Subject: Robot arm for our welding cells

We build resistance-welding cells and sell them from a catalogue to metalworking plants. Today an operator holds heavy pressings at the welder. We want a floor-standing, six-axis industrial robot arm to do it, and expect to need 400 a year.

It must carry 30 kg, centred 100 mm beyond the tool flange, over three shifts. Its wrist centre must reach at least 1.5 m from the axis on which the whole arm turns, and that axis must turn 140° each way. We need at least 90°/s on the three main axes and 180°/s on the wrist axes. It should return to a taught point within 0.3 mm, and must not drop when the power fails. The arm may weigh up to 550 kg, so that a plant's own forklift can place it.

Our floor plates have four M20 anchors on a 630 mm circle. The tool flange must follow ISO 9409-1-80-6-M8, and our present grippers, with four M8 screws on a 112 mm circle, must fit too. Our cabinet takes 400 V three-phase, 5 kW on average. It has six servo outputs of up to 6.5 A rated, 24 V and an RS-422 line. Air and six signal lines for the gripper must reach the forearm.

The cells are dusty and oily, with weld spatter. After a repair, a fitter must be able to find every axis's zero on the spot.

The arm without its cabinet should cost us no more than €22,000 to make. We have machining, gear cutting, sheet metal, welding and paint shops, and the usual suppliers of mouldings, forgings, extrusions, castings of all kinds, pressings, heat treatment, circuit boards and standard drive parts.

# The design

**1. What 30 kg does at full stretch**

The brief asks for 1.5 m to the wrist centre. I put the shoulder 300 mm out from the waist axis, make the link arm 700 mm, and set the wrist 735 mm along and 165 mm across from the elbow, which is 753 mm in a straight line. With the link arm 85° forward the reach is 300 + 697 + 753 = 1,750 mm. At 1.5 m and shoulder height the elbow is still bent to about 111°, so the arm can move straight in and out there.

The payload's centre lies 121 + 13 + 100 = 234 mm beyond the wrist centre. I allow 17 kg for the wrist and 53 kg for the forearm with its motors, centred 0.1 m ahead of the elbow; all three are estimates. At rest:

- Shoulder: payload 30 × 9.81 × 1.68 = 494 Nm, wrist 17 × 9.81 × 1.45 = 242 Nm, forearm 53 × 9.81 × 0.8 = 416 Nm. That makes 1,150 Nm; the link arm's remaining imbalance, an estimated 90 Nm, brings it to about 1,240 Nm.
- Elbow: about 470 Nm in the same way.
- Bend and roll: 30 × 9.81 × 0.234 = 69 Nm from the payload.

**2. Keeping weight off the shoulder**

A parallel link would let the elbow motor and reducer, some 22 kg, stay on the column and save 22 × 9.81 × 0.7 = 151 Nm. It would also reach a dead centre within 180° of travel, while a direct elbow drive gives 250°, and it adds rod bearings to seal against spatter. The elbow drive therefore sits at the elbow.

A spring balancer could carry more than a weight, but needs pivots and service. I let the link arm run on below the shoulder as a counterweight, 351 mm in radius. It costs only iron, which suits the price aim. It offsets part of the arm's own weight, not the payload.

The three wrist motors weigh 4.5 kg each. In the collar they would sit about 0.69 m further forward and add 13.5 × 9.81 × 0.69 = 91 Nm to a shoulder that has none to spare. They go behind the elbow, at the price of three shafts inside one another.

**3. A waist with a hole through it**

A motor on the waist axis would block the best way for the cables. I set it to one side. A 22-tooth pinion drives a 100-tooth gear on a hollow 35:1 cycloidal reducer, 159:1 in all, round a cable tube of 64 mm bore. The tooth play of 0.2 mm at 100 mm radius becomes 0.2/100/35 × 1,984 = 0.11 mm at the payload, over a third of the 0.3 mm; the reducers' lost motion comes on top.

The trunk cables lie free for 1.1 m in the base, so 160° of turn twists them 145° per metre.

**4. Torque, axis by axis**

| Axis | Motor × ratio, before losses | Rated / peak | Reducer |
|---|---|---|---|
| Waist | 10 Nm × 159 | 900 / 1,800 Nm | 1,960 Nm |
| Shoulder | 10 × 160 | 1,250 / 2,500 | 1,570 |
| Elbow | 7 × 120 | 650 / 1,300 | 780 |
| Roll | 3 × 80 | 180 / 360 | 217 mean, 395 peak |
| Bend | 3 × 96 | 150 / 300 | 217, 395 |
| Flange | 3 × 60 | 80 / 160 | 98, 196 |

- The waist lifts nothing. Payload, wrist and forearm have about 235 kg m² at full stretch; 1,800 Nm brings them to 110°/s in 235 × 1.92/1,800 = 0.25 s, before the inertia of link arm, column and motor is added.
- Waist and shoulder share one type of motor, and the wrist axes share another: fewer types to buy and stock.
- Each reducer brings its own crossed-roller bearing. The roll bearing carries 30 × 9.81 × 0.40 + 17 × 9.81 × 0.17 = 146 Nm at rest.
- Spring-set brakes hold the arm. The shoulder's holds 22 × 160 = 3,520 Nm, the elbow's 12 × 120 = 1,440, the roll's 5.5 × 80 = 440 and the bend's 5.5 × 96 = 528.

**5. Three drives through one forearm**

The outer tube turns the roll gear, the middle tube the bend and the inner shaft the flange. The flange motor sits on the centre line; the other two drive by 12 mm toothed belts, 32 to 32 teeth. Mitre gears and 9 mm side belts, 30 to 36 teeth, carry bend and flange motion on to their strain-wave gears. The belts lie on the fast side, so their stretch is divided by 50 or more. Bend at its peak pulls 300/80/0.0286 = 131 N in a belt made for 300 N. Roll's rear belt pulls 360/80/0.0255 = 176 N, both before losses; what that one may pull must be asked of its maker.

The forearm tube is 120 mm across with an 8.5 mm wall. Payload and wrist put some 370 Nm on its root at rest, which gives 370,000/77,600 = 5 MPa, against some 60 in fatigue for sand-cast A356-T6; casting and stiffness set the wall, not strength.

**6. Iron below, aluminium above**

A kilogram on the forearm costs the shoulder about 8 Nm, so forearm and wrist castings are aluminium A356. The column and link arm are ductile iron and the base is plain cast iron, where weight does little harm.

At 400 a year and this cost, metal dies for the large bodies would take too long to pay back. They are sand cast, with draft, rounded corners and machining only at seats and joints.

**7. Lines, spatter and grease**

The cables of the elbow and wrist motors run in one hose, air and gripper signals in another. A sheet cover protects both along the link arm; they loop free at shoulder and elbow. Spatter would burn into bare hoses there, so each runs from end to end in a sleeve of silicone-coated glass fibre, 1 mm thick. Lip seals and O-rings close the gear rooms, and the main gears have plugs to fill and vent them.

For zeroing, a gauge screws into a capped port and finds a hole, notch or pin on the next link. The flange axis has two marks instead.

**8. Making**

- Base, column, link arm, forearm, collar, wrist body, swing housing, wrist covers: sand cast, then machined.
- Waist gears: turned, hobbed, case-hardened, ground.
- Pulleys, cross shafts, flanges: turned, then grooved, keyed or drilled. Three cross shafts are identical, as are the two wrist covers.
- Cable cover, duct, brackets, hood plate: laser-cut sheet, folded where needed.
- Gaskets and cable grommets: die cut.
- Bought: motors, reducers, mitre gears, bearings, belts, seals, buffers, sockets and screws.

**9. Assembly and service**

1. Join centre gear, waist reducer, cable tube and column; lower them onto the base and fit the waist motor.
2. Fit the shoulder reducer and motor, then the link arm.
3. Fit the elbow reducer and motor to the forearm, and the forearm to the link arm.
4. Insert the outer tube from the rear; fit collar, roll gear and output ring, then the middle tube.
5. Slip on the rear belts, fit the motor plate, push the inner shaft in from the front, and add the wrist motors. Two of them slide 2 mm each way to tension their belts.
6. Build the wrist outward to the flange; fit side belts, idlers and covers.
7. Lay cables and sleeved hoses, close the covers, fill the gears and zero the axes.

The side belts and their idlers can be reached by taking off one cover each.

**10. Check against the brief**

- 30 kg at 100 mm over three shifts: to be tested. The shoulder at full stretch holds about 1,240 of its 1,250 Nm, so long holds there are the weak spot. Shoulder and elbow peaks also exceed their reducers' rated torque and need the supplier's acceleration limits. The moving parts must be weighed, the counterweight enlarged if they are heavier than estimated, and the gears' life worked out for three shifts.
- Reach 1.5 m: met, 1,750 mm.
- Waist 140° each way: met, 160°.
- Speeds: met, 110, 110 and 150°/s on the main axes, where 90 is needed; 220, 220 and 300°/s on the wrist, where 180 is. The elbow's motor then turns at 150/6 × 120 = 3,000 rpm, its rated speed.
- Return within 0.3 mm: to be tested; the suppliers' figures for lost motion must first be added up.
- No drop at power failure: met at rest by the brakes; stopping distance to be tested.
- 550 kg: met by estimate, 460 kg; to be weighed. For the forklift, the strength of the sling eye is still to be worked out.
- Anchors: met, four 24 mm holes on 630 mm. The shoulder's brake and the arm's overhang give 3,520 + 600 = 4,120 Nm. With the arm over one foot that is 4,120/0.63 = 6.5 kN on one M20, which bears 55 kN even in class 4.6.
- Tool flange: met, six M8 on 80 mm, a 50 mm recess and an 8 mm pin hole.
- Present grippers: met. An 8 mm adapter plate carries the 112 mm circle. Cap screws would stand 8 mm proud under a gripper's back, and the plate is too thin to sink their heads. Its four screws are therefore countersunk, with heads 5 mm deep, and lie flush with its face.
- Cabinet outputs: met, 6.5 A at most. The 5 kW average is to be worked out for the real work cycle and tested, as all axes at rated load and full speed would exceed it. The resolver board uses the RS-422 line. Board and brakes need 4.5 A at 24 V; whether the cabinet gives that must be asked of the buyer.
- Air and six signals at the forearm: met, an 8 mm air line and a 7 mm signal cable lead into the hose that is clamped there.
- Dust, oil and spatter: to be tested; the hose loops are exposed. They have spatter-proof sleeves, and the test must show that they still bend freely in them. Two thin plastic lines that run outside the air hose at the elbow, and the three leads beyond its clamp, are still bare, as are the cables in the open on the column and those from the hose's end to the elbow and wrist motors and to the forearm's earth screw; before release they need such sleeves too.
- Zeroing on the spot: provided on all axes; the flange's marks are the coarsest.
- €22,000: not costed; prices for bought parts, castings and labour must be added up before release. Shared motor types, sand castings, the cast-on counterweight and repeated parts serve it.

The three main axes have rubber end stops, which back up the controller's limits at set-up speed only. They won't stop a full-speed crash, and the wrist axes have none. An arm that overruns could hit someone, so before release the main axes' stops must be made to halt it at full speed with 30 kg; at the waist that is 235 × 1.92²/2 = 433 J, to which link arm, column, motor and the push of a drive still running must be added. This need is missed. Still to be worked out are the full energy at each of the three axes, the travel and force of stops that can absorb it, and whether their lugs, screws and castings can bear that force. The model doesn't have such stops yet.

design.py (build123d, millimetres) builds the pieces and their assembly, and ends with product, the parts list, where each made piece names the folder of its shop programs. Its other words: bodies: what moves as one, the first standing still; joins: how the copies of a body hold; joints: a tree, each at 0 in the pose drawn; couples: gears, screws, belts and cables; cables: drawn only; order: each copy with the way it comes from, and how far; show: about six seconds of the product at work; stands: false if it is held, hung or bolted down; mounted: what a wall, door or bench holds; yearly: how many are made in a year; spec: the ratings, loads, sizes and flows of such a product; drives: what moves each axis; tools: tool points with their payload; unit: two parts of one bought reducer or screw; tolerances: datums, sizes and fits that matter, by piece. Part 1 of 5:

FILE: design.py
"""Six-axis floor robot with a counterweighted link arm and a belt-driven in-line wrist, 30 kg payload."""

import math
from collections import namedtuple
from functools import cache

from build123d import *


# ---- Axes and pose ----
SHOULDER_OUT, SHOULDER_HIGH = 300, 750
LINK_LENGTH, FOREARM_OFFSET, FOREARM_LENGTH = 700, 165, 735
LINK_LEAN, FOREARM_RISE, WRIST_BEND = 50, 9.5, 101
WAIST_RANGE, LEAN_BACK, LEAN_AHEAD, ELBOW_OPEN, ELBOW_SHUT = 160, 55, 85, 222, 28
ROLL_RANGE, BEND_RANGE, FLANGE_RANGE, STOP_MARGIN = 250, 120, 350, 1.5

WORLD = Location()
DOWN, FAR, NEAR, AHEAD, BACK = Rot(180, 0, 0), Rot(-90, 0, 0), Rot(90, 0, 0), Rot(0, 90, 0), Rot(0, -90, 0)  # z turned to -z, +y, -y, +x, -x
OPPOSITE = Rot(0, 0, 180)
SHOULDER = Pos(SHOULDER_OUT, 0, SHOULDER_HIGH)
ARM = SHOULDER * Rot(0, -LINK_LEAN, 0)  # z along the link arm
HEAD = ARM * Pos(0, 0, LINK_LENGTH)
ELBOW = HEAD * Rot(0, LINK_LEAN - FOREARM_RISE, 0)  # x along the forearm
TUBE = ELBOW * Pos(0, 0, FOREARM_OFFSET)
WRIST = TUBE * Pos(FOREARM_LENGTH, 0, 0)
HAND = WRIST * Rot(0, WRIST_BEND, 0)  # x toward the flange

# ---- Standard parts ----
PITCH = {3: 0.5, 4: 0.7, 5: 0.8, 6: 1, 8: 1.25, 10: 1.5, 12: 1.75, 20: 1.5}
CLEARANCE = {3: 3.4, 4: 4.5, 5: 5.5, 6: 6.6, 8: 9, 10: 11, 12: 13.5}
COUNTERBORE = {4: 8, 5: 10, 6: 11, 8: 15, 10: 18, 12: 20}
CAP_HEAD = {3: 5.5, 4: 7, 5: 8.5, 6: 10, 8: 13, 10: 16, 12: 18}
HEX_KEY = {3: 2.5, 4: 3, 5: 4, 6: 5, 8: 6, 10: 8, 12: 10}
BUTTON_HEAD = {4: (7.6, 2.2), 5: (9.5, 2.75), 6: (10.5, 3.3)}
SUNK_HEAD = {8: (17, 17.92, 5)}  # countersunk: across the head, across its cone where that would meet the face, and its key
Ring = namedtuple("Ring", "bore outside width")
B6003, B6800, B6804, B6806, B6807 = Ring(17, 35, 10), Ring(10, 19, 5), Ring(20, 32, 7), Ring(30, 42, 7), Ring(35, 47, 7)
B6809, B6816, B6901, B3202 = Ring(45, 58, 7), Ring(80, 100, 10), Ring(12, 24, 6), Ring(15, 35, 15.9)
NEEDLE, THRUST, IDLER, SHAFT_SEAL, TUBE_SEAL = Ring(10, 14, 14), Ring(10, 18, 5.5), Ring(20, 32, 10), Ring(18, 24, 4), Ring(20, 28, 4)
SHIM, END_WASHER, EARTH_WASHER = Ring(10, 16, 0.5), Ring(4.3, 15, 1.25), Ring(5.3, 10, 0.6)
Key = namedtuple("Key", "wide long deep")  # DIN 6885; deep: its seat in the shaft
GEAR_KEY, PULLEY_KEY, MAIN_KEY, WRIST_KEY = Key(3, 12, 1.8), Key(4, 12, 2.5), Key(8, 32, 5), Key(6, 22, 3.5)
Circlip = namedtuple("Circlip", "bore groove thick wide")  # DIN 472
CIRCLIP = Circlip(35, 37, 1.5, 3.4)
LEAD, PLAY, SPIGOT_PLAY, TIGHT, SHRINK, SLIP, NIP = 0.5, 0.04, 0.06, 0.01, 0.04, 0.1, 0.2  # NIP: a shaft ends so far short of what its screw clamps
RING_CORD, RING_SQUEEZED, RUBBER_TIGHT, DOWEL_D, DOWEL_LENGTH, EARTH_LUG, CLIP_D, CLIP_THICK, CLIP_TAB = 3, 2.4, 1.5, 6, 20, 1, 24, 2, 22
DIAMOND_LAND, DIAMOND_ACROSS = 2, 5  # of a diamond pin's head: the width of its two lands, and its size between the relieved sides
THIN_CORD, THIN_SQUEEZED, PORT_RING, PASSAGE_D, GREASE_THREAD, FITTING_HIGH = 2, 1.6, 9, 6, 10, 24
EARTH_BOSS_D, EARTH_BOSS_HIGH, EARTH_SPOT_D, EARTH_SPOT_DEEP = 20, 3, 40, 2  # faced, and left bare
Buffer = namedtuple("Buffer", "d high stud length")
BUFFER, SMALL_BUFFER = Buffer(30, 30, 8, 10), Buffer(20, 10, 6, 8)
CAP_D, CAP_HIGH, CAP_THREAD, CAP_LENGTH, CAP_RELIEF, CAP_SLOT, ZERO_NOTCH = 22, 6, 10, 8, 3, 2.5, 3

# ---- Motors and gearing ----
Motor = namedtuple("Motor", "across length flange pilot circle screw shaft reach key")
MAIN_MOTOR = Motor(155, 185, 14, 130, 165, 10, 24, 50, MAIN_KEY)  # IEC 60072 flange FF165
ELBOW_MOTOR = Motor(121, 160, 12, 110, 130, 8, 24, 50, MAIN_KEY)  # FF130
WRIST_MOTOR = Motor(104, 150, 10, 95, 115, 8, 19, 40, WRIST_KEY)  # FF115
PILOT_HIGH, PLUG_D, PLUG_HIGH, PLUG_APART, PLUG_BACK, FIN_PITCH = 3, 22, 42, 28, 20, 8
BELT_TAKE_UP = 2  # each way: the two belt motors slide in slots, and are pulled to 150 N before they are screwed tight
Cycloid = namedtuple("Cycloid", "radius high carrier spigot carrier_circle case_circle case_holes seal ports")  # ports: angles of the grease ways between the carrier's screws
WAIST_GEAR = Cycloid(150, 110, 128, 152, 200, 326, 12, 150, (75,))
SHOULDER_GEAR = Cycloid(148, 95, 112, 120, 190, 270, 20, 140, (75, 255))
ELBOW_GEAR = Cycloid(114, 84, 86, 92, 144, 206, 12, 100, (90, 270))
SPIGOT_HIGH, WAIST_FLANGE_R, WAIST_FLANGE_THICK, INPUT_R, SUN_R, SUN_FLANGE_R = 4, 174, 30, 20, 54, 68
WAIST_RATIO, SHOULDER_RATIO, ELBOW_RATIO, ROLL_RATIO, FLANGE_RATIO = 35, 160, 120, 80, 50
WAVE_BODY_R, WAVE_FLANGE_R, WAVE_OUTPUT_R, WAVE_HUB_R, WAVE_BORE = 47, 57, 38, 24, 30  # strain-wave gear, size 32
WAVE_FLANGE_FRONT, WAVE_FLANGE_BACK, WAVE_BACK, WAVE_HUB_FRONT, WAVE_HUB_BACK = 18, 27, 33, 12, 35
WAVE_CASE_CIRCLE, WAVE_OUTPUT_CIRCLE, WAVE_HUB_CIRCLE, WAVE_LUG, LUG_PLAY, WAVE_PILOT = 104, 66, 39, 1.5, 0.15, 3
CUP = 12  # the full-length gears of A4 and A5 are so much longer than the flat one of A6, and the far cheek is so much thicker
Hub = namedtuple("Hub", "cup bore lug")
LONG_WAVE, FLAT_WAVE = Hub(CUP, WAVE_BORE, 8), Hub(0, 15, 5)
MODULE, PINION_TEETH, CENTRE_TEETH, BACKLASH, WAIST_MOTOR_ANGLE = 2, 22, 100, 0.1, 116
MITRE_MODULE, MITRE_FACE = 1.5, 7
Mitre = namedtuple("Mitre", "teeth bore hub back screw_at screw")
TUBE_MITRE, CROSS_MITRE, SMALL_MITRE = Mitre(32, 20, 34, 46, 40, 6), Mitre(32, 10, 24, 27 + CUP, 34, 6), Mitre(20, 10, 18, 27, 23, 4)
BELT_PITCH, BELT_LINE, BELT_BACK, GROOVE_R, GROOVE_DEPTH, GROOVE_TIP = 5, 0.57, 1.7, 1.56, 2.16, 0.48  # HTD 5M
REAR_TEETH, REAR_FACE, REAR_CENTRES, REAR_ANGLE, REAR_BELT = 32, 14, 120, 26, 12
CROSS_TEETH, BEND_TEETH, SIDE_FROM, SIDE_TO, SIDE_CENTRES, SIDE_BELT = 30, 36, 61.5, 72, 105, 9
RIM_HIGH, RIM_THICK, OUTER_RIM_HIGH, OUTER_RIM = 3, 1.5, 2, 1
IDLER_AT, ECCENTRIC, ECCENTRIC_RIM, WRENCH_HOLE, WRENCH_AT = (-60, 21.5), 2, Ring(0, 22, 1.5), 2.5, -5  # on the back of a side belt; it takes up 1.8 of length each way

# ---- Base ----
DRUM_R, DRUM_HIGH, DRUM_WALL, DRUM_TOP, WELL_R = 280, 294, 9, 262, 182
FLOOR_UNDER, FLOOR_TOP, FLOOR_HOLE = 155, 175, 100
FOOT_R, FOOT_THICK, FOOT_SOLE, FOOT_D, ANCHOR_CIRCLE, ANCHOR_HOLE = 296, 26, 4, 84, 630, 24
PANEL_Y, PANEL_Z, PANEL_SIZE, PANEL_WINDOW, PANEL_THICK = 292, 100, (220, 120), (170, 80), 5
POWER_X, POWER_CUT, POWER_HOLES, DATA_X, DATA_THREAD, AIR_X, AIR_THREAD = -30, (82, 36), (100, 32), 48, 20, 74, 10
WAIST_STOP_R, WAIST_LUG, STOP_BAR, STOP_PAD, SHELF, DRAIN_D, WELL_DRAIN_R, OUTLET_AT = 232, (30, 36), (50, 32), 3, 12, 8, 162, (74, 26)
WAIST_ZERO_R, WAIST_ZERO_ANGLE, WAIST_ZERO_BOSS, BASE_EARTH_ANGLE = 198, 60, 20, 105
LOOP_R, LOOP_HIGH, LOOP_START, WEB_THICK, WEB_RIM = 222, 65, 160, 14, 12  # the trunk cables are clamped in a web, and lie free for 1.1 m after it

# ---- Column ----
DECK_UNDER, DECK_TOP, HUB_R, HUB_TOP, CHAMBER_R, CHAMBER_TOP, PINION_HOLE = 302, 315, 178, 352, 149, 325, 56
DECK = [(-252, -318, 16), (-95, -279, 300), (130, -281, 200), (233, -325, 5), (226, 0, 300), (215, 205, 60), (0, 285, 250), (-225, 205, 60),
        (-258, 62, 30), (-360, 36, 16), (-388, -58, 16), (-262, -96, 40), (-226, -236, 80)]
DECK_HOLES, DECK_HOLE, EYE, EYE_D, EYE_HOLE, EYE_TOP = [(-225, -293), (-361, -39)], 14, (207, -262), 54, 24, 330
HOOD = [(-217, 306), (-217, 412, 8), (-122, 455, 60), (72, 457, 50), (187, 399, 10), (188, 306)]
HOOD_ROOM = [(-209, 315, 5), (-209, 407, 5), (-120, 447, 52), (70, 449, 42), (179, 394, 5), (180, 315, 5)]
HOOD_WINDOW = [(-176, 330, 10), (-176, 408, 10), (-118, 436, 20), (66, 438, 20), (94, 423, 10), (94, 330, 10)]
HOOD_PLATE = [(-215, 319, 4), (-215, 410, 6), (-122, 452, 58), (71, 454, 48), (118, 430, 4), (118, 319, 4)]
HOOD_SCREWS, HOOD_NEAR, HOOD_END, HOOD_PLATE_THICK = [(-192, 337), (-192, 403), (108, 416), (108, 337)], 270, 12, 2.5
FOAM, FOAM_FREE, WEEP_AT, WEEP_D = 2.6, 4, (60, -250), 4
GALLERY, GALLERY_FAR = [(-217, 306), (-217, 412, 8), (-140, 447, 8), (-140, 306)], 45
LUG_AT, LUG_D, LUG_STEM, LUG_HOLE, LUG_DEEP = (-200, -28, 440), 34, 32, 12, 16
HOSE_EXIT, HOSE_SLOPE, HOSE_BOSS, AIR_ENTRY = (138, -232, 424), 27, 56, (-183, -236)
Hose = namedtuple("Hose", "d gland grommet")  # and the holes for those
JACKET = 1  # thickness of the spatter-proof sleeve that covers each hose from end to end
TAN, AIR = Hose(34 + 2 * JACKET, 42, 40), Hose(28 + 2 * JACKET, 38, 34)  # measured over their sleeves; the tan hose has a bore of 30
WALL, WALL_NEAR, WALL_THICK = [(-68, 340), (-68, 500, 10), (125, 606), (125, 340)], 62, 16
RIB_AT, RIB_WIDE, RIB_HIGH = 436, 16, 6  # over the window
WALL_WINDOW, WALL_WINDOW_AT, SEAL_THICK, SEAL_SUNK, BUSH_LONG, LIP = (96, 76), (-6, 398), 12, 6, 12, 3
WINDOW_CABLES = {"arm": (0, 414, 20), "earth": (-21, 424, 7), "data": (-18, 384, 8), "tool": (0, 378, 7), "air": (18, 384, 8), "waist": (-36, 410, 7), "shoulder": (24, 418, 7)}  # x, z, diameter
TUBE_CABLES = {"arm": (3, 16, 20), "waist": (-19, 1, 11), "shoulder": (20, 1, 11), "data": (-15, -15, 8), "tool": (0, -17, 7), "air": (15, -15, 8), "earth": (-17, 17, 7)}  # x, y, diameter
CABLE_GRIP, GREASE_AT, COLUMN_EARTHS, WAIST_PAD_D = 0.5, (95, 95), [(-112, -6), (-112, -28)], 186
NECK = [(52, 306), (52, 545, 60), (150, 700), (330, 700), (392, 600), (222, 340, 40), (222, 306)]
NECK_ROOM = [(64, 364, 8), (64, 541, 50), (140, 660), (240, 620), (366, 590), (218, 364, 8)]
NECK_NEAR, NECK_FAR, NECK_WALL, NECK_HOLE, NECK_HOLE_D = 38, 62, 12, (205, 522), 70
FILL_POST, FILL_POST_LENGTH, FILL_DEEP, GAUGE_POST_D = (214, -50, 345), 92, 80, 26
SHROUD_R, SHROUD_NEAR, SHROUD_FAR, SHROUD_LIP, SHROUD_FACE, SHROUD_BORE = 183, 58, 62, 7, 42, 152
SHOULDER_SEAT, SHOULDER_MOTOR_Y, SHOULDER_STOP_R, SHOULDER_STOP_Y, STOP_HALF = 48, 78, 207, 40, 18
LOCK_AT, LOCK_D, LOCK_DEEP = (9, 166), 14, 18
TUBE_BORE, TUBE_D, TUBE_FOOT, TUBE_TOP, TUBE_FLANGE_D, TUBE_FLANGE_THICK, TUBE_PILOT, TUBE_CIRCLE = 64, 75, 150, 333, 116, 6, 76, 100
TUBE_RING, TUBE_GROOVE = 82, 2.7  # the bore of the O-ring on the tube's flange, and the width of its groove
CENTRE_HUB, CENTRE_FACE, CENTRE_CIRCLE, CENTRE_PILOT, PINION_FACE, PINION_HUB, PINION_LENGTH = 4, 22, 120, 94, 26, 38, 48
BOARD_PLUGS = {"data": (-56, 27), "waist": (-16, 27), "shoulder": (16, 27), "arm": (52, 27)}
BOARD_SIZE, BOARD_HOLE, BOARD_AT, BOARD_THICK, STANDOFF, STANDOFF_D = (196, 76), 3.2, (-35, 376), 1.6, 8, 6
BOARD_POSTS = [(x, y) for x in (-93, 0, 93) for y in (-33, 33)]

# ---- Link arm ----
ARM_FAR, ARM_NEAR, ARM_DRAFT, ARM_EDGE, WEIGHT_R = 72, 150, 3, 7, 351
ARM_FLANK = [(39, 628), (50, 505), (80, 119), (87, 8), (103, -99), (208, -224), (216, -273)]
ARM_ROOM, ARM_WALL, ARM_WINDOWS, ARM_WINDOW_D = [(27, 604), (64, 160)], 10, (255, 370, 525), 44
HUB_ROOM_HALF, HUB_ROOM_FLOOR, WEIGHT_RIM, WEIGHT_POCKET = 64, 128, 16, 28
HUB_CONE, HEAD_R, HEAD_RIM, HEAD_CONE, HEAD_BLEND = (121, 78, 118), 130, 66, (92, 88), 5
RING_START, RING_FRONT, RING_REAR, RING_UNDER, JACK_ANGLE = 49.5, range(5), range(-9, -5), range(-4, -1), 58.5
SHEET, BEND_R = 2.5, 2.5
COVER_Y, COVER_FROM, COVER_TO, COVER_WIDE, COVER_NARROW, COVER_EDGE, COVER_CUT, COVER_RETURN = 298, 14, 505, 92, 54, 80, 106, 30
COVER_SIDE_HOLE, COVER_FRONT_HOLE, COVER_SCREWS, COVER_SCREW_Y = (200, 66), (275, 228, 55), (125, 465), 94
BRACKET_AT, BRACKET_WIDE, BRACKET_FOOT, BRACKET_HIGH, BLACK_Y, TAN_Y = (110, 470), 60, 30, 134, 210, 258

# ---- Forearm ----
PIPE_R, PIPE_WALL, PIPE_END, BEAD_AT, BEAD_R, PIPE_PILOT = 60, 8, 438, 394, 63, 60
REAR_FACE_X, REAR_FLANGE_THICK, PLATE_THICK, DOWEL_POSITION, BULKHEAD = -95, 14, 12, 0.03, (-49, -35)
REAR_FLANGE = [(-68, -60, 10), (57, -60, 8), (57, -106, 6), (180, -106, 24), (180, 106, 24), (-68, 106, 10)]
PLATE_SCREWS, PLATE_DOWELS, PLATE_BOSS_D, PLATE_BOSS_LONG = [(-48, 88), (36, 88), (170, 62), (170, -62), (-59, -25)], [(170, 0), (-8, 92)], 16, 24
# x, near side, its half height and corner, far side, its half height and corner
BELT_BOX = [(-88, -63, 82, 50, 150, 96, 38), (-50, -63, 76, 52, 150, 95, 38), (-15, -62, 67, 55, 118, 73, 45), (25, -60, 61, 55, 80, 61, 52), (75, -54, 54, 50, 56, 54, 50)]
BOX_WALL, BOX_ROOM = 7, [(-44, -38, 30), (30, -48, 20), (72, -80, 20), (143, -88, 31), (143, 88, 31), (-44, 60, 40)]
ELBOW_R, ELBOW_NEAR, ELBOW_MOTOR_Y, ELBOW_SEAT, ELBOW_BORE, MOTOR_SEAT = 135, 50, 60, 32, 117, ELBOW_MOTOR.across + 6
SADDLE_TOP, SADDLE_FOOT, SADDLE_NEAR, SADDLE_FAR = (157, 92), (175, 36), 55, 85
SADDLE = [(68, 0), (68, 95), (156, 95), SADDLE_TOP, SADDLE_FOOT, (176, 24, 3), (136, 20, 10), (130, -24, 20), (118, -48)]
SLING_EYE, SLING_EYE_D, SLING_HOLE, SLING_THICK = (158, 0), 48, 18, 14
SADDLE_ROOM, SADDLE_WALL, WAY_BOSS_D, FOREARM_EARTH = [(80, 4, 6), (80, 42, 6), (122, 38, 6), (118, -32, 4)], 12, 52, (88, 72)
PAD, PAD_HALF, PAD_RIB = [(90, 85), (160, 94), (241, 97, 3), (241, 118, 3), (90, 118)], 62, [(235, 98), (272, 106), (272, 114), (235, 114)]
SHUT_LUG, SHUT_RIB, LUG_NEAR, LUG_ROOT, ELBOW_STOP_Y = [(136, 34, 3), (173, 34), (173, 6, 3), (147, 6, 3)], [(126, 30), (170, 30), (170, 8), (126, -24)], 96, 30, 84
OPEN_LUG, SHUT_STOP, OPEN_STOP, CABLE_WAY = [(64, 120, 2), (96, 120, 2), (96, 144, 4), (64, 144, 2)], (160, 6), (64, 132), (135, 71)
POST, POST_NEAR, POST_FAR, POST_TOP = [(215, 34), (232, 34), (236, 72, 20), (236, 106), (197, 106), (199, 80, 20)], 42, 24, 106
CLAMP_X, CLAMP_Y, CLAMP_LONG, CLAMP_HIGH, CLAMP_DEEP, CLAMP_BORE = 215, -11, 36, 50, 33, 29
ROD_D, ROD_AT, ROD_SUNK, ROD_RISE, ROD_RUN, ROD_DROP, ROD_BENDS, ROD_R = 6, (9, -23), 15, 16, 176, 28, (116, 44), 12
DUCT_NEAR, DUCT_ROOF_FROM, DUCT_NOSE, DUCT_ROOF, DUCT_ROOF_ANGLE = 312, 232, 20, 52, 64
DUCT_TAB, DUCT_CHIN_TO, DUCT_CHIN, DUCT_CHIN_ANGLE, DUCT_LIP, DUCT_LIP_ANGLE, DUCT_CHEEK = (26, 16), 182, 82, 67, 20, -49, 92
LEDGE, LEDGE_THICK, LEDGE_SCREWS = [(-24, 34), (32, 34, 5), (32, 48, 5), (-24, 48)], 10, [(9, 41), (24, 41)]  # under the duct's roof
OUTER_SHAFT, MIDDLE_SHAFT, INNER_SHAFT = (30, 24, -20, 544), (20 + TIGHT, 13, -49, 597.5), (10, 0, -65, 662)  # d, bore, from, to
TUBE_STOCK, OUTER_ROUGH = 1, (0, 425)  # the outer shaft is left as drawn between its seats
ROLL_PULLEY_X, BEND_PULLEY_X, COUPLING_D, COUPLING_LENGTH, TANG, TANG_LENGTH, TANG_FUNNEL = -71, -91, 29, 44, 7, 16, 12
NEEDLE_BORE, NEEDLE_SEAT, SPACER_D, SLEEVE_D, BEND_HUB_D, BEND_PULLEY_LENGTH, BEND_SHOULDER_D = NEEDLE.outside - 3 * TIGHT, 34, 23.5, 12.5, 35, 60, 38
MOTOR_HUB_D, MOTOR_HUB, SHORT_HUB, MOTOR_GRUB, ROLL_PULLEY_LENGTH, ROLL_JOURNAL, ROLL_SEAT, COUPLING_GRUB = 34, 23, 12, 5.5, 66, 26, 41, 14

# ---- Wrist ----
COLLAR_LENGTH, COLLAR_WALL, COLLAR_CIRCLE, COLLAR_HOLE, COLLAR_SPIGOT = 131, 15, 80, 36, 5
COLLAR = [(60, 0), (68, 6, 4), (71, 44, 20), (71, 54, 6), (67, 62, 10), (68, COLLAR_LENGTH)]
COLLAR_PAD, COLLAR_PAD_Y, COLLAR_GAUGE, COLLAR_SCREW = (62, 42), 75, 110, (-21, 4)
RING_R, RING_THICK, RING_PILOT, RING_CIRCLE, RING_ANGLES = 68, 16, 92, 106, (-22, 0, 22, 158, 180, 202)
ROOT_R, ROOT_THICK, CHEEK_IN, CHEEK_OUT, NECK_HALF, CROTCH = 63, 12, 35, 61, 37, [(-71, 37), (-60, 14)]
KEYHOLE_R, KEYHOLE_END, KEYHOLE_WAIST = 74, (-148, 44), (-76, 41)
MITRE_ROOM, MITRE_CORNER, MITRE_ROOM_END, SWING_HALF, SUPPORT_FROM, SUPPORT_FLOAT, RIM_ROOM = (56, 58 + CUP), 18, -78, 26, 38, 1, 56
NECK_PLUGS, PLUG_BOSS_D, PLUG_BOSS_HIGH = ((-122, 1), (-111, -1)), 18, 6  # x, and above or below
GASKET, GASKET_FREE, LID_HIGH, LID_TOP, LID_WALL, LID_PANEL, LID_GAUGE = 1, 1.2, 16, 3.5, 6, (4, 58, 82), (-48, -38)
LID_SCREWS, LID_PINS = [(-139, 34), (-139, -34), (-33, 56), (-33, -56), (65, 0)], [(-3, 66), (-3, -66)]
LID_FRAME, LID_FRAME_HIGH, LID_CORNER, RIVET_HOLE, RIVET_DEEP = 5, 2.5, 9, 3, 2.5
SWING_R, SWING_NECK, SWING_ROOM, SWING_FACE, SWING_SEAT = 44, [(0, 50, 80, 6), (48, 66, 80, 18), (78, 67, 82, 30)], 36, 101, 32
BELL, BELL_R, BELL_PAD, BELL_PAD_Y, BELL_GAUGE, BELL_PLUG = [(42, 76), (66, 84, 4)], 66, (20, 42), 70, (90, 8), 12
MARK_D, MARK_DEEP, MARK_LONG, ZERO_BEND, ZERO_HOLE, ZERO_DEEP, ZERO_PIN_LENGTH, SWING_PLUGS = 4, 0.4, 4, 115, 5, 9, 50, (10, -14)
OUTPUT_FACE, CLAMP_RING_THICK, SKIRT_R, SKIRT_BORE, SKIRT_FROM, SKIRT_TO = 121, 10, 65, 116, -9, 7
TOOL_D, TOOL_THICK, TOOL_CIRCLE, TOOL_RECESS, TOOL_RECESS_DEEP, TOOL_PIN, TOOL_PIN_LENGTH = 100, 13, 80, 50, 6, 8, 14  # ISO 9409-1-80-6-M8
ADAPTER_D, ADAPTER_THICK, ADAPTER_CIRCLE = 130, 8, 112
TRUNNION_FLANGE, TRUNNION_BOSS, TRUNNION_PILOT, AXLE_D, AXLE_SUNK, AXLE_SHOULDER, SIDE_SPIGOT = 85, 44, 46, 24, 2, 15, 6
# Along a cross shaft, from the apex of its gear
SHAFT_END, GEAR_KEY_AT, SEAL_FROM, SEAT_TO, SEAT_MOUTH, PULLEY_KEY_AT, PULLEY_END, PULLEY_BORE, PULLEY_NOSE = 12, 19.5, 33, 53.5, 58, 61, 68.5, 12, 18
SEAT_FROM, SEAL_WAY, TUBE_KEY_AT, TUBE_SEAL_FROM, TUBE_SEAT_FROM, FLANGE_SEAT_TO, FLANGE_SHAFT_D = SEAT_TO - B3202.width, 21, 39.5, 1.5, 6, 78, 21


# ---- Places ----
def fold_line(at, a, b):
    return at * Pos(*b) * Rot(0, 0, math.degrees(math.atan2(a[1] - b[1], a[0] - b[0])))


def folded(at, a, b, angle):
    """The plane of a leg that is folded from the edge a to b of the panel on at."""
    centre = Pos(0, 0, SHEET + BEND_R if angle > 0 else -BEND_R)
    return fold_line(at, a, b) * centre * Rot(angle, 0, 0) * centre.inverse()


GEAR_CENTRES = MODULE * (PINION_TEETH + CENTRE_TEETH) / 2
WAIST_UNIT = Pos(0, 0, FLOOR_TOP)
HUB_UNDER = FLOOR_TOP + WAIST_GEAR.high
PINION_AXIS = Rot(0, 0, WAIST_MOTOR_ANGLE) * Pos(GEAR_CENTRES, 0, 0)
WAIST_MOTOR_AT = PINION_AXIS * Pos(0, 0, HUB_TOP) * Rot(0, 0, 90)
CENTRE_GEAR_AT = Pos(0, 0, HUB_UNDER + 1) * Rot(0, 0, WAIST_MOTOR_ANGLE)
PINION_AT = PINION_AXIS * Pos(0, 0, HUB_UNDER + 1 + CENTRE_HUB) * Rot(0, 0, 180 / PINION_TEETH)
WAIST_ROTOR_AT = WAIST_MOTOR_AT * Rot(0, 0, 180 / PINION_TEETH - 90)
SHOULDER_UNIT = SHOULDER * Pos(0, SHOULDER_SEAT, 0) * NEAR
SHOULDER_CASE_AT = ARM * Pos(0, SHOULDER_SEAT, 0) * NEAR * Rot(0, 0, 90 - RING_START)
SHOULDER_MOTOR_AT = SHOULDER * Pos(0, SHOULDER_MOTOR_Y, 0) * FAR * Rot(0, 0, 90)
ELBOW_UNIT = ELBOW * Pos(0, ELBOW_SEAT, 0) * NEAR
ELBOW_CASE_AT = HEAD * Pos(0, ELBOW_SEAT, 0) * NEAR * Rot(0, 0, 15)
ELBOW_ROTOR_AT = ELBOW * Pos(0, ELBOW_MOTOR_Y, 0) * FAR
ELBOW_MOTOR_AT = ELBOW_ROTOR_AT * Rot(0, 0, -90)
MOTOR_FACE_X = REAR_FACE_X - PLATE_THICK
BEND_MOTOR_AXIS, ROLL_MOTOR_AXIS = (TUBE * Pos(0, REAR_CENTRES * math.cos(math.radians(a)), REAR_CENTRES * math.sin(math.radians(a))) for a in (REAR_ANGLE, -REAR_ANGLE))
ROLL_MOTOR_AT, BEND_MOTOR_AT = (axis * Pos(MOTOR_FACE_X, 0, 0) * BACK * Rot(0, 0, 90) for axis in (ROLL_MOTOR_AXIS, BEND_MOTOR_AXIS))
FLANGE_MOTOR_AT = TUBE * Pos(MOTOR_FACE_X, 0, 0) * BACK
ALONG = AHEAD * Rot(0, 0, 180)  # z along the forearm, x up
ROLL_DRIVER_AT = ROLL_MOTOR_AXIS * Pos(ROLL_PULLEY_X - MOTOR_HUB, 0, 0) * AHEAD * Rot(0, 0, 90)
BEND_DRIVER_AT = BEND_MOTOR_AXIS * Pos(BEND_PULLEY_X - SHORT_HUB, 0, 0) * AHEAD * Rot(0, 0, 90)
MIDDLE_SHAFT_AT, INNER_SHAFT_AT = (TUBE * ALONG * Rot(0, 0, -180 / gear.teeth) for gear in (TUBE_MITRE, SMALL_MITRE))  # half a tooth on, to mesh
ROLL_PULLEY_AT, BEND_PULLEY_AT, COUPLING_AT = TUBE * ALONG * Pos(0, 0, ROLL_PULLEY_X), MIDDLE_SHAFT_AT * Pos(0, 0, BEND_PULLEY_X), INNER_SHAFT_AT * Pos(0, 0, REAR_FACE_X)
FLANGE_ROTOR_AT = FLANGE_MOTOR_AT * Rot(0, 0, 180 / SMALL_MITRE.teeth)
COLLAR_AT = TUBE * Pos(PIPE_END, 0, 0) * ALONG
RING_AT = COLLAR_AT * Pos(0, 0, COLLAR_LENGTH)
ROOT_X = PIPE_END + COLLAR_LENGTH + RING_THICK - FOREARM_LENGTH
ROLL_UNIT, BEND_UNIT, FLANGE_UNIT = RING_AT * OPPOSITE * Rot(0, 180, 0), HAND * Pos(0, SWING_HALF, 0) * FAR, HAND * Pos(OUTPUT_FACE, 0, 0) * BACK
ROLL_CASE_AT, BEND_CASE_AT = ROLL_UNIT * Pos(0, 0, CUP), WRIST * Pos(0, SWING_HALF + CUP, 0) * FAR
CHEEKS = [NEAR, FAR * Pos(0, 0, CUP)]
APEX = WRIST * Pos(-SIDE_CENTRES, 0, 0)
FAR_CROSS, NEAR_CROSS = APEX * FAR, APEX * NEAR
TUBE_MITRE_AT = APEX * BACK * Rot(0, 0, 180 / TUBE_MITRE.teeth)
ROD_MITRE_AT = APEX * BACK * Rot(0, 0, 180 / SMALL_MITRE.teeth)
BEND_SHAFT_AT, FLANGE_SHAFT_AT = HAND * NEAR, HAND * ALONG * Rot(0, 0, 180 / SMALL_MITRE.teeth)
FLANGE_WAVE_AT = FLANGE_UNIT * Rot(0, 0, -180 / SMALL_MITRE.teeth)
SIDE_PULLEY_AT = BEND_CASE_AT * Pos(0, 0, WAVE_HUB_BACK)
CROSS_SHAFTS = [FAR_CROSS * Pos(0, 0, CUP), NEAR_CROSS, BEND_SHAFT_AT]
AXLE_BEARINGS = [SIDE_PULLEY_AT * Pos(0, 0, 2 - SIDE_SPIGOT + k * B6901.width) for k in (0, 1)]
AXLE_END = CUP + WAVE_HUB_BACK + 2 - SIDE_SPIGOT + 2 * B6901.width
WASHER_PLACES = [*(place * Pos(0, 0, PULLEY_END) for place in CROSS_SHAFTS), BEND_UNIT * Pos(0, 0, AXLE_END)]
IDLER_PLACES, IDLER_FOOT = [WRIST * cheek * Pos(*IDLER_AT, CHEEK_OUT) for cheek in CHEEKS], (SIDE_FROM + SIDE_TO - IDLER.width) / 2 - CHEEK_OUT
GEAR_KEYS = [(MIDDLE_SHAFT_AT, MIDDLE_SHAFT[0], FOREARM_LENGTH - SIDE_CENTRES - TUBE_KEY_AT), (INNER_SHAFT_AT, INNER_SHAFT[0], FOREARM_LENGTH - SIDE_CENTRES - GEAR_KEY_AT),
             *((place, SMALL_MITRE.bore, GEAR_KEY_AT) for place in (*CROSS_SHAFTS, FLANGE_SHAFT_AT))]  # shaft, its diameter, the key's middle
ZERO_PIN_AT = RING_AT * Pos(0, RING_CIRCLE / 2, RING_THICK + (DOWEL_LENGTH - ZERO_PIN_LENGTH) / 2)
TRUNNION_AT = HAND * Pos(0, -SWING_HALF, 0) * NEAR
CLAMP_RING_AT, TOOL_AT = HAND * Pos(SWING_FACE, 0, 0) * ALONG, HAND * Pos(OUTPUT_FACE, 0, 0) * ALONG
ADAPTER_AT = TOOL_AT * Pos(0, 0, TOOL_THICK)
LID_PLACES = [WRIST * cheek * Pos(0, 0, CHEEK_OUT + GASKET) for cheek in CHEEKS]
HOOD_PLATE_AT = Pos(0, -HOOD_NEAR - FOAM, 0) * NEAR
BOARD_PLACE = Pos(BOARD_AT[0], STANDOFF - HOOD_NEAR - FOAM, BOARD_AT[1]) * FAR
WINDOW_AT = Pos(WALL_WINDOW_AT[0], SEAL_SUNK - WALL_NEAR, WALL_WINDOW_AT[1]) * FAR
EXIT = Pos(HOSE_EXIT) * Rot(0, HOSE_SLOPE, 0)
BUSH_PLACES, AIR_BUSH_AT = [EXIT * Pos(0, 0, BUSH_LONG), ELBOW * Pos(CABLE_WAY[0], SADDLE_FAR, CABLE_WAY[1]) * FAR], Pos(*AIR_ENTRY, DECK_UNDER) * DOWN
TAN_GROMMETS, AIR_GROMMETS = ([ARM * Pos(0, -y, z + BEND_R) for z in BRACKET_AT] for y in (TAN_Y, BLACK_Y))
PANEL_AT = Pos(0, PANEL_Y, PANEL_Z) * FAR
CLAMP_AT = TUBE * Pos(CLAMP_X, CLAMP_Y, POST_TOP + CLAMP_HIGH / 2)
ROD_PLACE = CLAMP_AT * Pos(*ROD_AT, CLAMP_HIGH / 2 - ROD_SUNK)
BRACKET_PLACES = [ARM * Pos(0, -ARM_NEAR, z) * NEAR for z in BRACKET_AT]
COVER_WEB = Location(Plane((0, -COVER_Y, 0), (0, 0, 1), (0, 1, 0)))
COVER_TAPER = math.degrees(math.atan2(COVER_WIDE - COVER_NARROW, COVER_TO - COVER_FROM))
FLANK_PLACES = [ARM * Pos(side * COVER_WIDE, 0, COVER_FROM) * Rot(0, side * (90 - COVER_TAPER), 0) * Rot(0, 0, 90 + side * 90) for side in (1, -1)]
DUCT_WIDE = math.dist(SADDLE_TOP, SADDLE_FOOT)
DUCT_AT = ELBOW * Pos(SADDLE_FOOT[0], 0, SADDLE_FOOT[1]) * Rot(0, math.degrees(math.atan2(SADDLE_TOP[0] - SADDLE_FOOT[0], SADDLE_TOP[1] - SADDLE_FOOT[1])), 0) * Pos(SHEET, 0, 0) * BACK
ROOF_FOLD = (DUCT_WIDE, 6 - DUCT_ROOF_FROM), (DUCT_WIDE, -PAD_HALF - 4), DUCT_ROOF_ANGLE
ROOF_AT = folded(DUCT_AT, *ROOF_FOLD)
DOWEL_PLACES = [TUBE * Pos(REAR_FACE_X, y, z) * AHEAD for y, z in PLATE_DOWELS]
CLIP_AT = TUBE * Pos(REAR_FACE_X + REAR_FLANGE_THICK / 2, REAR_FLANGE[3][0], 34) * FAR * Rot(0, 0, 90)
EARTH_PLACES = [PANEL_AT * Pos(54, 30) * DOWN * OPPOSITE, Rot(0, 0, BASE_EARTH_ANGLE) * Pos(WAIST_GEAR.carrier_circle / 2, 0, FLOOR_UNDER) * DOWN, *(Pos(*p, HUB_TOP) for p in COLUMN_EARTHS),
                ARM * Pos(0, EARTH_SPOT_DEEP - ARM_NEAR, 200) * NEAR * Rot(0, 0, 90), ELBOW * Pos(FOREARM_EARTH[0], SADDLE_FAR + EARTH_BOSS_HIGH, FOREARM_EARTH[1]) * FAR * Rot(0, 0, 90)]
LUG_PLACES = [place * Pos(0, 0, EARTH_WASHER.width) for place in EARTH_PLACES]
TUBE_GROMMET_AT = Pos(0, 0, TUBE_TOP - SEAL_THICK - 2)
WEB_AT = Rot(0, 0, LOOP_START) * Pos(LOOP_R, 0, LOOP_HIGH) * FAR * Rot(0, 0, -90)  # x up, y outward
WEB_GROMMET_AT = WEB_AT * Pos(0, 0, (WEB_THICK - SEAL_THICK) / 2)
SHOULDER_STOPS = [SHOULDER * Rot(0, way * (lean + STOP_MARGIN), 0) * Pos(way * (STOP_HALF + BUFFER.high), -SHOULDER_STOP_Y, SHOULDER_STOP_R) * Rot(0, -way * 90, 0) for way, lean in ((-1, LEAN_BACK), (1, LEAN_AHEAD))]
STOP_MITRE = 180 - WAIST_RANGE - STOP_MARGIN
WAIST_STOPS = [Rot(0, 0, way * STOP_MITRE) * Pos(way * (WAIST_LUG[0] / 2 + BUFFER.high), WAIST_STOP_R, DRUM_TOP + STOP_PAD + STOP_BAR[1] / 2) * Rot(0, -way * 90, 0) for way in (1, -1)]
STOP_BLOCK_AT, STOP_BLOCK_HALF = Pos(0, WAIST_STOPS[1].position.Y, WAIST_STOPS[1].position.Z), WAIST_STOPS[1].position.X
STOP_BLOCK = [(side * (STOP_BLOCK_HALF + y * math.tan(math.radians(STOP_MITRE))), y) for side in (1, -1) for y in (-side * STOP_BAR[0] / 2, side * STOP_BAR[0] / 2)]
ELBOW_STOPS = [ELBOW * Pos(x, -ELBOW_STOP_Y, z) * way for (x, z), way in ((SHUT_STOP, DOWN), (OPEN_STOP, BACK))]
SHOULDER_ZERO, ELBOW_ZERO = Rot(0, 88, 0) * Pos(0, 30, 0), Rot(0, 150, 0) * Pos(0, 10, 0)  # A2 and A3 are at zero with the link arm upright and the forearm level
COLUMN_GAUGES = [Rot(0, 0, WAIST_ZERO_ANGLE) * Pos(WAIST_ZERO_R, 0, DECK_TOP), SHOULDER * SHOULDER_ZERO * Pos(0, 0, SHROUD_R + 3)]
WAIST_ZERO_AT = COLUMN_GAUGES[0] * Pos(0, 0, DRUM_HIGH - DECK_TOP)
ELBOW_GAUGE = ELBOW * ELBOW_ZERO * Pos(0, 0, ELBOW_R + 3)
SHOULDER_GAUGE_WALL, ELBOW_GAUGE_WALL, ROLL_GAUGE_WALL = 22, ELBOW_R + 4 - ELBOW_BORE, COLLAR_PAD_Y + 1 - WAVE_FLANGE_R
ROLL_GAUGE = COLLAR_AT * Pos(0, COLLAR_PAD_Y, COLLAR_GAUGE) * FAR
FLANGE_GAUGE = HAND * Pos(BELL_GAUGE[0], -BELL_PAD_Y, -BELL_GAUGE[1]) * NEAR
LID_GAUGES = [place * Pos(*LID_GAUGE, LID_HIGH) for place in LID_PLACES]
BEND_GAUGE = Rot(0, -ZERO_BEND, 0) * NEAR * Pos(*LID_GAUGE, CHEEK_IN)  # on the swing housing: what lies under the near cover's cap at that bend
MARK_ANGLE = 90 + math.degrees(math.asin(BELL_GAUGE[1] / BELL_R))


def polar(circle, angles):
    return [(circle / 2 * math.cos(math.radians(a)), circle / 2 * math.sin(math.radians(a))) for a in angles]


def spaced(circle, count, start=0.0, only=None):
    return polar(circle, [start + 360 * k / count for k in only or range(count)])


def corners(size):
    return [(a * size[0] / 2, b * size[1] / 2) for a, b in ((1, 1), (-1, 1), (-1, -1), (1, -1))]


# ---- Screwed joints: the plane under the heads, the places on it, thread, length, and what is clamped before the thread begins ----
Bolts = namedtuple("Bolts", "seat points size length grip kind", defaults=["ISO4762"])


def motor_bolts(motor, place, length):
    return Bolts(place * Pos(0, 0, motor.flange), spaced(motor.circle, 4, 45), motor.screw, length, motor.flange)


def grub(place, flat, z, size, length):
    """A set screw whose tip bears at the distance flat from the axis."""
    return Bolts(place * Pos(flat + length, 0, z) * AHEAD, [(0, 0)], size, length, 0, "ISO4026")


def stud(place, size, length):
    return Bolts(place, [(0, 0)], size, length, 0)


def mitre_grub(gear, place):
    return grub(place * OPPOSITE, gear.bore / 2, gear.screw_at, 4, gear.screw)


def plug(place, size, length):
    return Bolts(place, [(0, 0)], size, length, 0, "ISO4026")


def grease_ports(unit, gear, wall):
    """In the wall that the carrier is screwed to."""
    return Bolts(unit * Pos(0, 0, -wall) * DOWN, polar(gear.carrier_circle, [-a for a in gear.ports]), GREASE_THREAD, 12, 0, "ISO4026")


WAVE_CASE_HOLES, WAVE_OUTPUT_HOLES, WAVE_DOWELS = spaced(WAVE_CASE_CIRCLE, 8, 22.5), spaced(WAVE_OUTPUT_CIRCLE, 12, 15), spaced(WAVE_OUTPUT_CIRCLE, 2, 90)
# A pilot centres the output of each long strain-wave gear, and a diamond pin, relieved toward it, clocks it
WAVE_PIN = WAVE_DOWELS[:1]
DIAMOND_PLACES = [unit * Pos(*WAVE_PIN[0]) for unit in (ROLL_UNIT, BEND_UNIT)]
RIVETS = [(LID_PANEL[0] + x, y) for x, y in corners([side - 2 * LID_FRAME - 4 for side in LID_PANEL[1:]])]
DRAINS, WELL_DRAINS = spaced(2 * WAIST_STOP_R, 4, 45), spaced(2 * WELL_DRAIN_R, 4, 45)
SHOULDER_RING_THICK = ARM_FAR + SHOULDER_SEAT - SHOULDER_GEAR.high
JACK_BOLT = Bolts(ARM * Pos(0, -ARM_FAR, 0) * NEAR, polar(SHOULDER_GEAR.case_circle, [90 - JACK_ANGLE]), 10, 0, 0)
WAVE_GRIP = WAVE_FLANGE_BACK - WAVE_FLANGE_FRONT
WAIST_CARRIER_BOLTS = Bolts(Pos(0, 0, FLOOR_UNDER) * DOWN, spaced(WAIST_GEAR.carrier_circle, 12), 12, 40, FLOOR_TOP - FLOOR_UNDER)
WAIST_CASE_BOLTS = Bolts(Pos(0, 0, HUB_UNDER - WAIST_FLANGE_THICK) * DOWN, spaced(WAIST_GEAR.case_circle, WAIST_GEAR.case_holes, 4), 12, 50, WAIST_FLANGE_THICK)
TUBE_BOLTS = Bolts(Pos(0, 0, CHAMBER_TOP - TUBE_FLANGE_THICK) * DOWN, spaced(TUBE_CIRCLE, 4), 5, 16, TUBE_FLANGE_THICK)
CENTRE_BOLTS = Bolts(CENTRE_GEAR_AT * Pos(0, 0, 20), spaced(CENTRE_CIRCLE, 6), 6, 30, 20)
WAIST_MOTOR_BOLTS, SHOULDER_MOTOR_BOLTS = (motor_bolts(MAIN_MOTOR, place, 30) for place in (WAIST_MOTOR_AT, SHOULDER_MOTOR_AT))
SHOULDER_CARRIER_BOLTS = Bolts(SHOULDER_UNIT * Pos(0, 0, -17) * DOWN, spaced(SHOULDER_GEAR.carrier_circle, 12), 12, 35, 17)
SHOULDER_RING_BOLTS = Bolts(SHOULDER_CASE_AT * Pos(0, 0, SHOULDER_GEAR.high + 13), spaced(SHOULDER_GEAR.case_circle, SHOULDER_GEAR.case_holes, only=[-k for k in (*RING_FRONT, *RING_REAR)]), 12, 35, 13)
SHOULDER_BEAM_BOLTS = Bolts(SHOULDER_CASE_AT * Pos(0, 0, SHOULDER_GEAR.high + 90), spaced(SHOULDER_GEAR.case_circle, SHOULDER_GEAR.case_holes, only=[-k for k in RING_UNDER]), 12, 110, 90)
ELBOW_CARRIER_BOLTS = Bolts(ELBOW_UNIT * Pos(0, 0, -17) * DOWN, spaced(ELBOW_GEAR.carrier_circle, 8, 22.5), 10, 35, 17)
ELBOW_RING_BOLTS = Bolts(ELBOW_CASE_AT * Pos(0, 0, ELBOW_GEAR.high + 14), spaced(ELBOW_GEAR.case_circle, ELBOW_GEAR.case_holes, only=range(-2, 8)), 10, 30, 14)
ELBOW_MOTOR_BOLTS = motor_bolts(ELBOW_MOTOR, ELBOW_MOTOR_AT, 25)
WRIST_MOTOR_BOLTS = [motor_bolts(WRIST_MOTOR, place, 20) for place in (ROLL_MOTOR_AT, BEND_MOTOR_AT, FLANGE_MOTOR_AT)]
PLATE_BOLTS = Bolts(FLANGE_MOTOR_AT, [(z, y) for y, z in PLATE_SCREWS], 8, 25, PLATE_THICK)
COLLAR_BOLTS = Bolts(COLLAR_AT * Pos(0, 0, COLLAR_WALL), spaced(COLLAR_CIRCLE, 8, 22.5), 8, 30, COLLAR_WALL)
ROLL_CASE_BOLTS = Bolts(RING_AT * Pos(0, 0, -CUP - WAVE_FLANGE_FRONT), WAVE_CASE_HOLES, 5, 20, WAVE_GRIP)
ROLL_OUTPUT_BOLTS = Bolts(RING_AT * Pos(0, 0, 12), WAVE_OUTPUT_HOLES, 5, 20, 12)
ROOT_BOLTS = Bolts(RING_AT * Pos(0, 0, RING_THICK + ROOT_THICK), polar(RING_CIRCLE, RING_ANGLES), 6, 25, ROOT_THICK)
BEND_CASE_BOLTS = Bolts(BEND_CASE_AT * Pos(0, 0, WAVE_FLANGE_BACK), WAVE_CASE_HOLES, 5, 20, WAVE_GRIP)
BEND_OUTPUT_BOLTS = Bolts(TRUNNION_AT * Pos(0, 0, 20), WAVE_OUTPUT_HOLES[1:-1], 5, 80, 20 + 2 * SWING_HALF)
SIDE_PULLEY_BOLTS = Bolts(SIDE_PULLEY_AT * Pos(0, 0, 6), spaced(WAVE_HUB_CIRCLE, 4, 45), 4, 12, 6)
AXLE_BOLT = Bolts(HAND * Pos(0, SWING_ROOM / 2 + 1, 0) * NEAR, [(0, 0)], 8, 20, SWING_HALF - AXLE_SUNK - SWING_ROOM / 2 - 1)
END_BOLTS = [Bolts(place * Pos(0, 0, END_WASHER.width), [(0, 0)], 4, 10, END_WASHER.width + NIP, "ISO7380") for place in WASHER_PLACES]
IDLER_BOLTS = [Bolts(place * Pos(0, 0, 8), [(ECCENTRIC, 0)], 4, 16, 8) for place in IDLER_PLACES]
# The mitre gears run in semi-fluid grease; each room is filled at one plug until it comes out at the other
BODY_PLUGS = [plug(WRIST * Pos(x, 0, 0) * Rot(90 - 90 * side, 0, 0) * Pos(0, 0, NECK_HALF + PLUG_BOSS_HIGH), 8, 8) for x, side in NECK_PLUGS]
HOUSING_PLUGS = [plug(place, 8, 8) for place in (*(HAND * Pos(-SWING_R, y, 0) * BACK for y in SWING_PLUGS), HAND * Pos(BELL_GAUGE[0], -BELL_PAD_Y, BELL_PLUG) * NEAR)]
PAD_BOLT = Bolts(ROLL_GAUGE * Pos(COLLAR_SCREW[0], -COLLAR_SCREW[1]), [(0, 0)], 5, 6, 0, "ISO7380")
FLANGE_CASE_BOLTS = Bolts(CLAMP_RING_AT * Pos(0, 0, CLAMP_RING_THICK), WAVE_CASE_HOLES, 5, 25, SWING_FACE + CLAMP_RING_THICK - OUTPUT_FACE + WAVE_FLANGE_BACK)
FLANGE_OUTPUT_BOLTS = Bolts(TOOL_AT * Pos(0, 0, 7.5), WAVE_OUTPUT_HOLES, 5, 16, 7.5)
ADAPTER_BOLTS = Bolts(ADAPTER_AT * Pos(0, 0, ADAPTER_THICK), spaced(TOOL_CIRCLE, 6, 30, (0, 2, 3, 5)), 8, 20, ADAPTER_THICK, "ISO10642")  # flush with the plate
LID_BOLTS = [Bolts(place * Pos(0, 0, 11), LID_SCREWS, 5, 20, 11 + GASKET) for place in LID_PLACES]
LID_SMALL_BOLTS = [Bolts(place * Pos(0, 0, 11), LID_PINS, 4, 20, 11 + GASKET) for place in LID_PLACES]
HOOD_BOLTS = Bolts(HOOD_PLATE_AT * Pos(0, 0, HOOD_PLATE_THICK), HOOD_SCREWS, 5, 16, HOOD_PLATE_THICK + FOAM, "ISO7380")
BOARD_BOLTS = Bolts(BOARD_PLACE * Pos(0, 0, BOARD_THICK), BOARD_POSTS, 3, 6, BOARD_THICK)
PANEL_BOLTS = Bolts(PANEL_AT * Pos(0, 0, PANEL_THICK), corners((PANEL_SIZE[0] - 24, PANEL_SIZE[1] - 24)), 6, 16, PANEL_THICK)
POWER_BOLTS = Bolts(PANEL_AT * Pos(POWER_X, 0, PANEL_THICK + 5), corners(POWER_HOLES), 4, 10, 5)

COVER_BOLTS = [Bolts(place, [(along, side * COVER_SCREW_Y) for along in COVER_SCREWS], 6, 12, SHEET, "ISO7380") for place, side in zip(FLANK_PLACES, (1, -1))]
BRACKET_BOLTS = [Bolts(place * Pos(0, 0, SHEET), [(x, -BRACKET_FOOT / 2 - 3) for x in (-18, 18)], 6, 12, SHEET, "ISO7380") for place in BRACKET_PLACES]
DUCT_BOLTS = Bolts(DUCT_AT * Pos(0, SADDLE_FAR + SHEET, 0) * FAR, [(DUCT_TAB[0] / 2 + side * 6, -12) for side in (1, -1)], 6, 12, SHEET, "ISO7380")
ROOF_BOLTS = Bolts(ROOF_AT * DOWN, [(u, -v) for u, v in LEDGE_SCREWS], 6, 12, SHEET, "ISO7380")
CLIP_BOLT = Bolts(CLIP_AT * Pos(0, 0, CLIP_THICK), [(0, 0)], 6, 12, CLIP_THICK, "ISO7380")
EARTH_BOLTS = [Bolts(place * Pos(0, 0, EARTH_LUG), [(0, 0)], 5, 10, EARTH_LUG + EARTH_WASHER.width) for place in LUG_PLACES]
STOP_BOLTS = Bolts(STOP_BLOCK_AT * Pos(0, 0, STOP_BAR[1] / 2 - 10), [(0, side * STOP_BAR[0] / 4) for side in (1, -1)], 10, 35, STOP_BAR[1] - 10)
# The main gears are filled with their motors on, at the lower plug with the upper one open. The waist's is filled at the post, and drains through a tube to the socket plate
WAIST_VENT, WAIST_FILLER = plug(Pos(*GREASE_AT, HUB_TOP - 3), GREASE_THREAD, 12), plug(Pos(FILL_POST) * AHEAD, GREASE_THREAD, 12)
FILL_WAY = Pos(FILL_POST[0] - FILL_DEEP, FILL_POST[1], CHAMBER_TOP) * DOWN
WAIST_WALL, SHOULDER_WALL, ELBOW_WALL = FLOOR_TOP - FLOOR_UNDER, SHOULDER_MOTOR_Y - SHOULDER_SEAT, ELBOW_MOTOR_Y - ELBOW_SEAT
WAIST_DRAIN, SHOULDER_PLUGS, ELBOW_PLUGS = grease_ports(WAIST_UNIT, WAIST_GEAR, WAIST_WALL), grease_ports(SHOULDER_UNIT, SHOULDER_GEAR, SHOULDER_WALL), grease_ports(ELBOW_UNIT, ELBOW_GEAR, ELBOW_WALL)
DRAIN_ENDS = [WAIST_DRAIN.seat * Pos(*WAIST_DRAIN.points[0]), PANEL_AT * Pos(*OUTLET_AT, PANEL_THICK)]
OUTLET_PLUG = plug(DRAIN_ENDS[1] * Pos(0, 0, FITTING_HIGH), GREASE_THREAD, 12)
CLAMP_BOLTS = Bolts(CLAMP_AT * Pos(0, 0, CLAMP_HIGH / 2), [(x, 25) for x in (-9, 9)], 6, 60, CLAMP_HIGH)
CLAMP_CAP_BOLTS = Bolts(CLAMP_AT * NEAR * Pos(0, 0, 27), [(-9, z) for z in (-19.5, 19.5)], 4, 35, 27)
ROD_GRUB = grub(ROD_PLACE, ROD_D / 2, ROD_SUNK / 2, 4, 5)
PINION_GRUB = grub(PINION_AT * OPPOSITE, MAIN_MOTOR.shaft / 2, PINION_LENGTH - 11, 6, 6)
# Keys carry the torque; the set screws opposite them only keep the hubs in place
DRIVER_GRUBS = [grub(place * OPPOSITE, WRIST_MOTOR.shaft / 2, hub - MOTOR_GRUB, 5, 6) for place, hub in ((ROLL_DRIVER_AT, MOTOR_HUB), (BEND_DRIVER_AT, SHORT_HUB))]
COUPLING_SCREW = grub(COUPLING_AT * OPPOSITE, WRIST_MOTOR.shaft / 2, COUPLING_GRUB, 4, 5)
SMALL_MITRE_PLACES = [ROD_MITRE_AT, NEAR_CROSS, BEND_SHAFT_AT, FLANGE_SHAFT_AT]
# Cap screws and the adapter's countersunk screws are of class 10.9, tightened by torque with medium thread locker. Plugs go in with thread sealant, earth screws dry.
SCREWS = {
    "Stop block screw": [STOP_BOLTS],
    "Waist carrier screw": [WAIST_CARRIER_BOLTS],
    "Waist case screw": [WAIST_CASE_BOLTS],
    "Tube screw": [TUBE_BOLTS],
    "Centre gear screw": [CENTRE_BOLTS],
    "Main motor screw": [WAIST_MOTOR_BOLTS, SHOULDER_MOTOR_BOLTS],
    "Shoulder carrier screw": [SHOULDER_CARRIER_BOLTS],
    "Shoulder ring screw": [SHOULDER_RING_BOLTS],
    "Shoulder beam screw": [SHOULDER_BEAM_BOLTS],
    "Elbow carrier screw": [ELBOW_CARRIER_BOLTS],
    "Elbow ring screw": [ELBOW_RING_BOLTS],
    "Elbow motor screw": [ELBOW_MOTOR_BOLTS],
    "Wrist motor screw": [*WRIST_MOTOR_BOLTS],
    "Motor plate screw": [PLATE_BOLTS],
    "Collar screw": [COLLAR_BOLTS],
    "Roll case screw": [ROLL_CASE_BOLTS],
    "Roll output screw": [ROLL_OUTPUT_BOLTS],
    "Wrist body screw": [ROOT_BOLTS],
    "Bend case screw": [BEND_CASE_BOLTS],
    "Bend output screw": [BEND_OUTPUT_BOLTS],
    "Side pulley screw": [SIDE_PULLEY_BOLTS],
    "Axle screw": [AXLE_BOLT],
    "End screw": [*END_BOLTS],
    "Idler screw": [*IDLER_BOLTS],
    "Wrist plug": [*BODY_PLUGS, *HOUSING_PLUGS],
    "Pad screw": [PAD_BOLT],
    "Clamp ring screw": [FLANGE_CASE_BOLTS],
    "Tool flange screw": [FLANGE_OUTPUT_BOLTS],
    "Adapter screw": [ADAPTER_BOLTS],
    "Wrist cover screw": [*LID_BOLTS],
    "Small cover screw": [*LID_SMALL_BOLTS],
    "Hood screw": [HOOD_BOLTS],
    "Board screw": [BOARD_BOLTS],
    "Socket plate screw": [PANEL_BOLTS],
    "Socket screw": [POWER_BOLTS],
    "Cable cover screw": [*COVER_BOLTS],
    "Bracket screw": [*BRACKET_BOLTS],
    "Duct screw": [DUCT_BOLTS, ROOF_BOLTS],
    "Clip screw": [CLIP_BOLT],
    "Earth screw": [*EARTH_BOLTS],
    "Grease plug": [WAIST_VENT, WAIST_FILLER, SHOULDER_PLUGS, ELBOW_PLUGS, OUTLET_PLUG],
    "Clamp screw": [CLAMP_BOLTS],
    "Clamp cap screw": [CLAMP_CAP_BOLTS],
    "Rod set screw": [ROD_GRUB],
    "Pinion set screw": [PINION_GRUB],
    "Pulley set screw": [*DRIVER_GRUBS],
    "Coupling set screw": [COUPLING_SCREW],
    "Mitre set screw": [mitre_grub(TUBE_MITRE, TUBE_MITRE_AT), mitre_grub(CROSS_MITRE, FAR_CROSS)],
    "Small mitre set screw": [*(mitre_grub(SMALL_MITRE, place) for place in SMALL_MITRE_PLACES)],
}


# ---- Features ----
ON_END, HANGING = (Align.CENTER, Align.CENTER, Align.MIN), (Align.CENTER, Align.CENTER, Align.MAX)
CUT = Mode.SUBTRACT


def outline(points, at=WORLD):
    """A closed sketch through (u, v) or (u, v, corner): a positive corner is rounded, a negative one chamfered."""
    with BuildSketch(Plane(at)) as sketch:
        with BuildLine():
            Polyline([p[:2] for p in points], close=True)
        make_face()
        for u, v, corner in (p for p in points if len(p) == 3):
            vertex = sketch.vertices().sort_by_distance((u, v, 0))[0]
            fillet(vertex, corner) if corner > 0 else chamfer(vertex, -corner)
    return sketch.sketch


def rounded(size, corner):
    return [(*p, corner) for p in corners(size)]


def slab(points, at, high, mode=Mode.ADD):
    extrude(outline(points, at), amount=high, dir=Plane(at).z_dir, mode=mode)


def across(points, y0, y1, at=WORLD, mode=Mode.ADD):
    """An outline in x and z, extruded from y0 to y1."""
    slab(points, at * Pos(0, y1, 0) * NEAR, y1 - y0, mode)


def turned(profile, at=WORLD, mode=Mode.ADD):
    """A profile in radius and height, revolved about z."""
    revolve(outline(profile, at * NEAR), Axis(at.position, Plane(at).z_dir), mode=mode)


def disc(at, d, high, mode=Mode.ADD, points=((0, 0),)):
    with Locations([at * Pos(*p) for p in points]):
        Cylinder(d / 2, abs(high), align=ON_END if high > 0 else HANGING, mode=mode)


def seat(at, d, deep):
    """A bore below the face at, with a lead-in."""
    turned([(0, 0), (d / 2 + LEAD, 0), (d / 2, -LEAD), (d / 2, -deep), (0, -deep)], at, CUT)


@cache
def revolved(*profile):
    with BuildPart() as ring:
        turned(profile)
    return ring.part


def holes(bolts, place, *profile):
    """A hole of that profile at each screw, in the piece at that place."""
    with Locations([place.inverse() * bolts.seat * Pos(*p) for p in bolts.points]):
        add(revolved(*profile), mode=CUT)
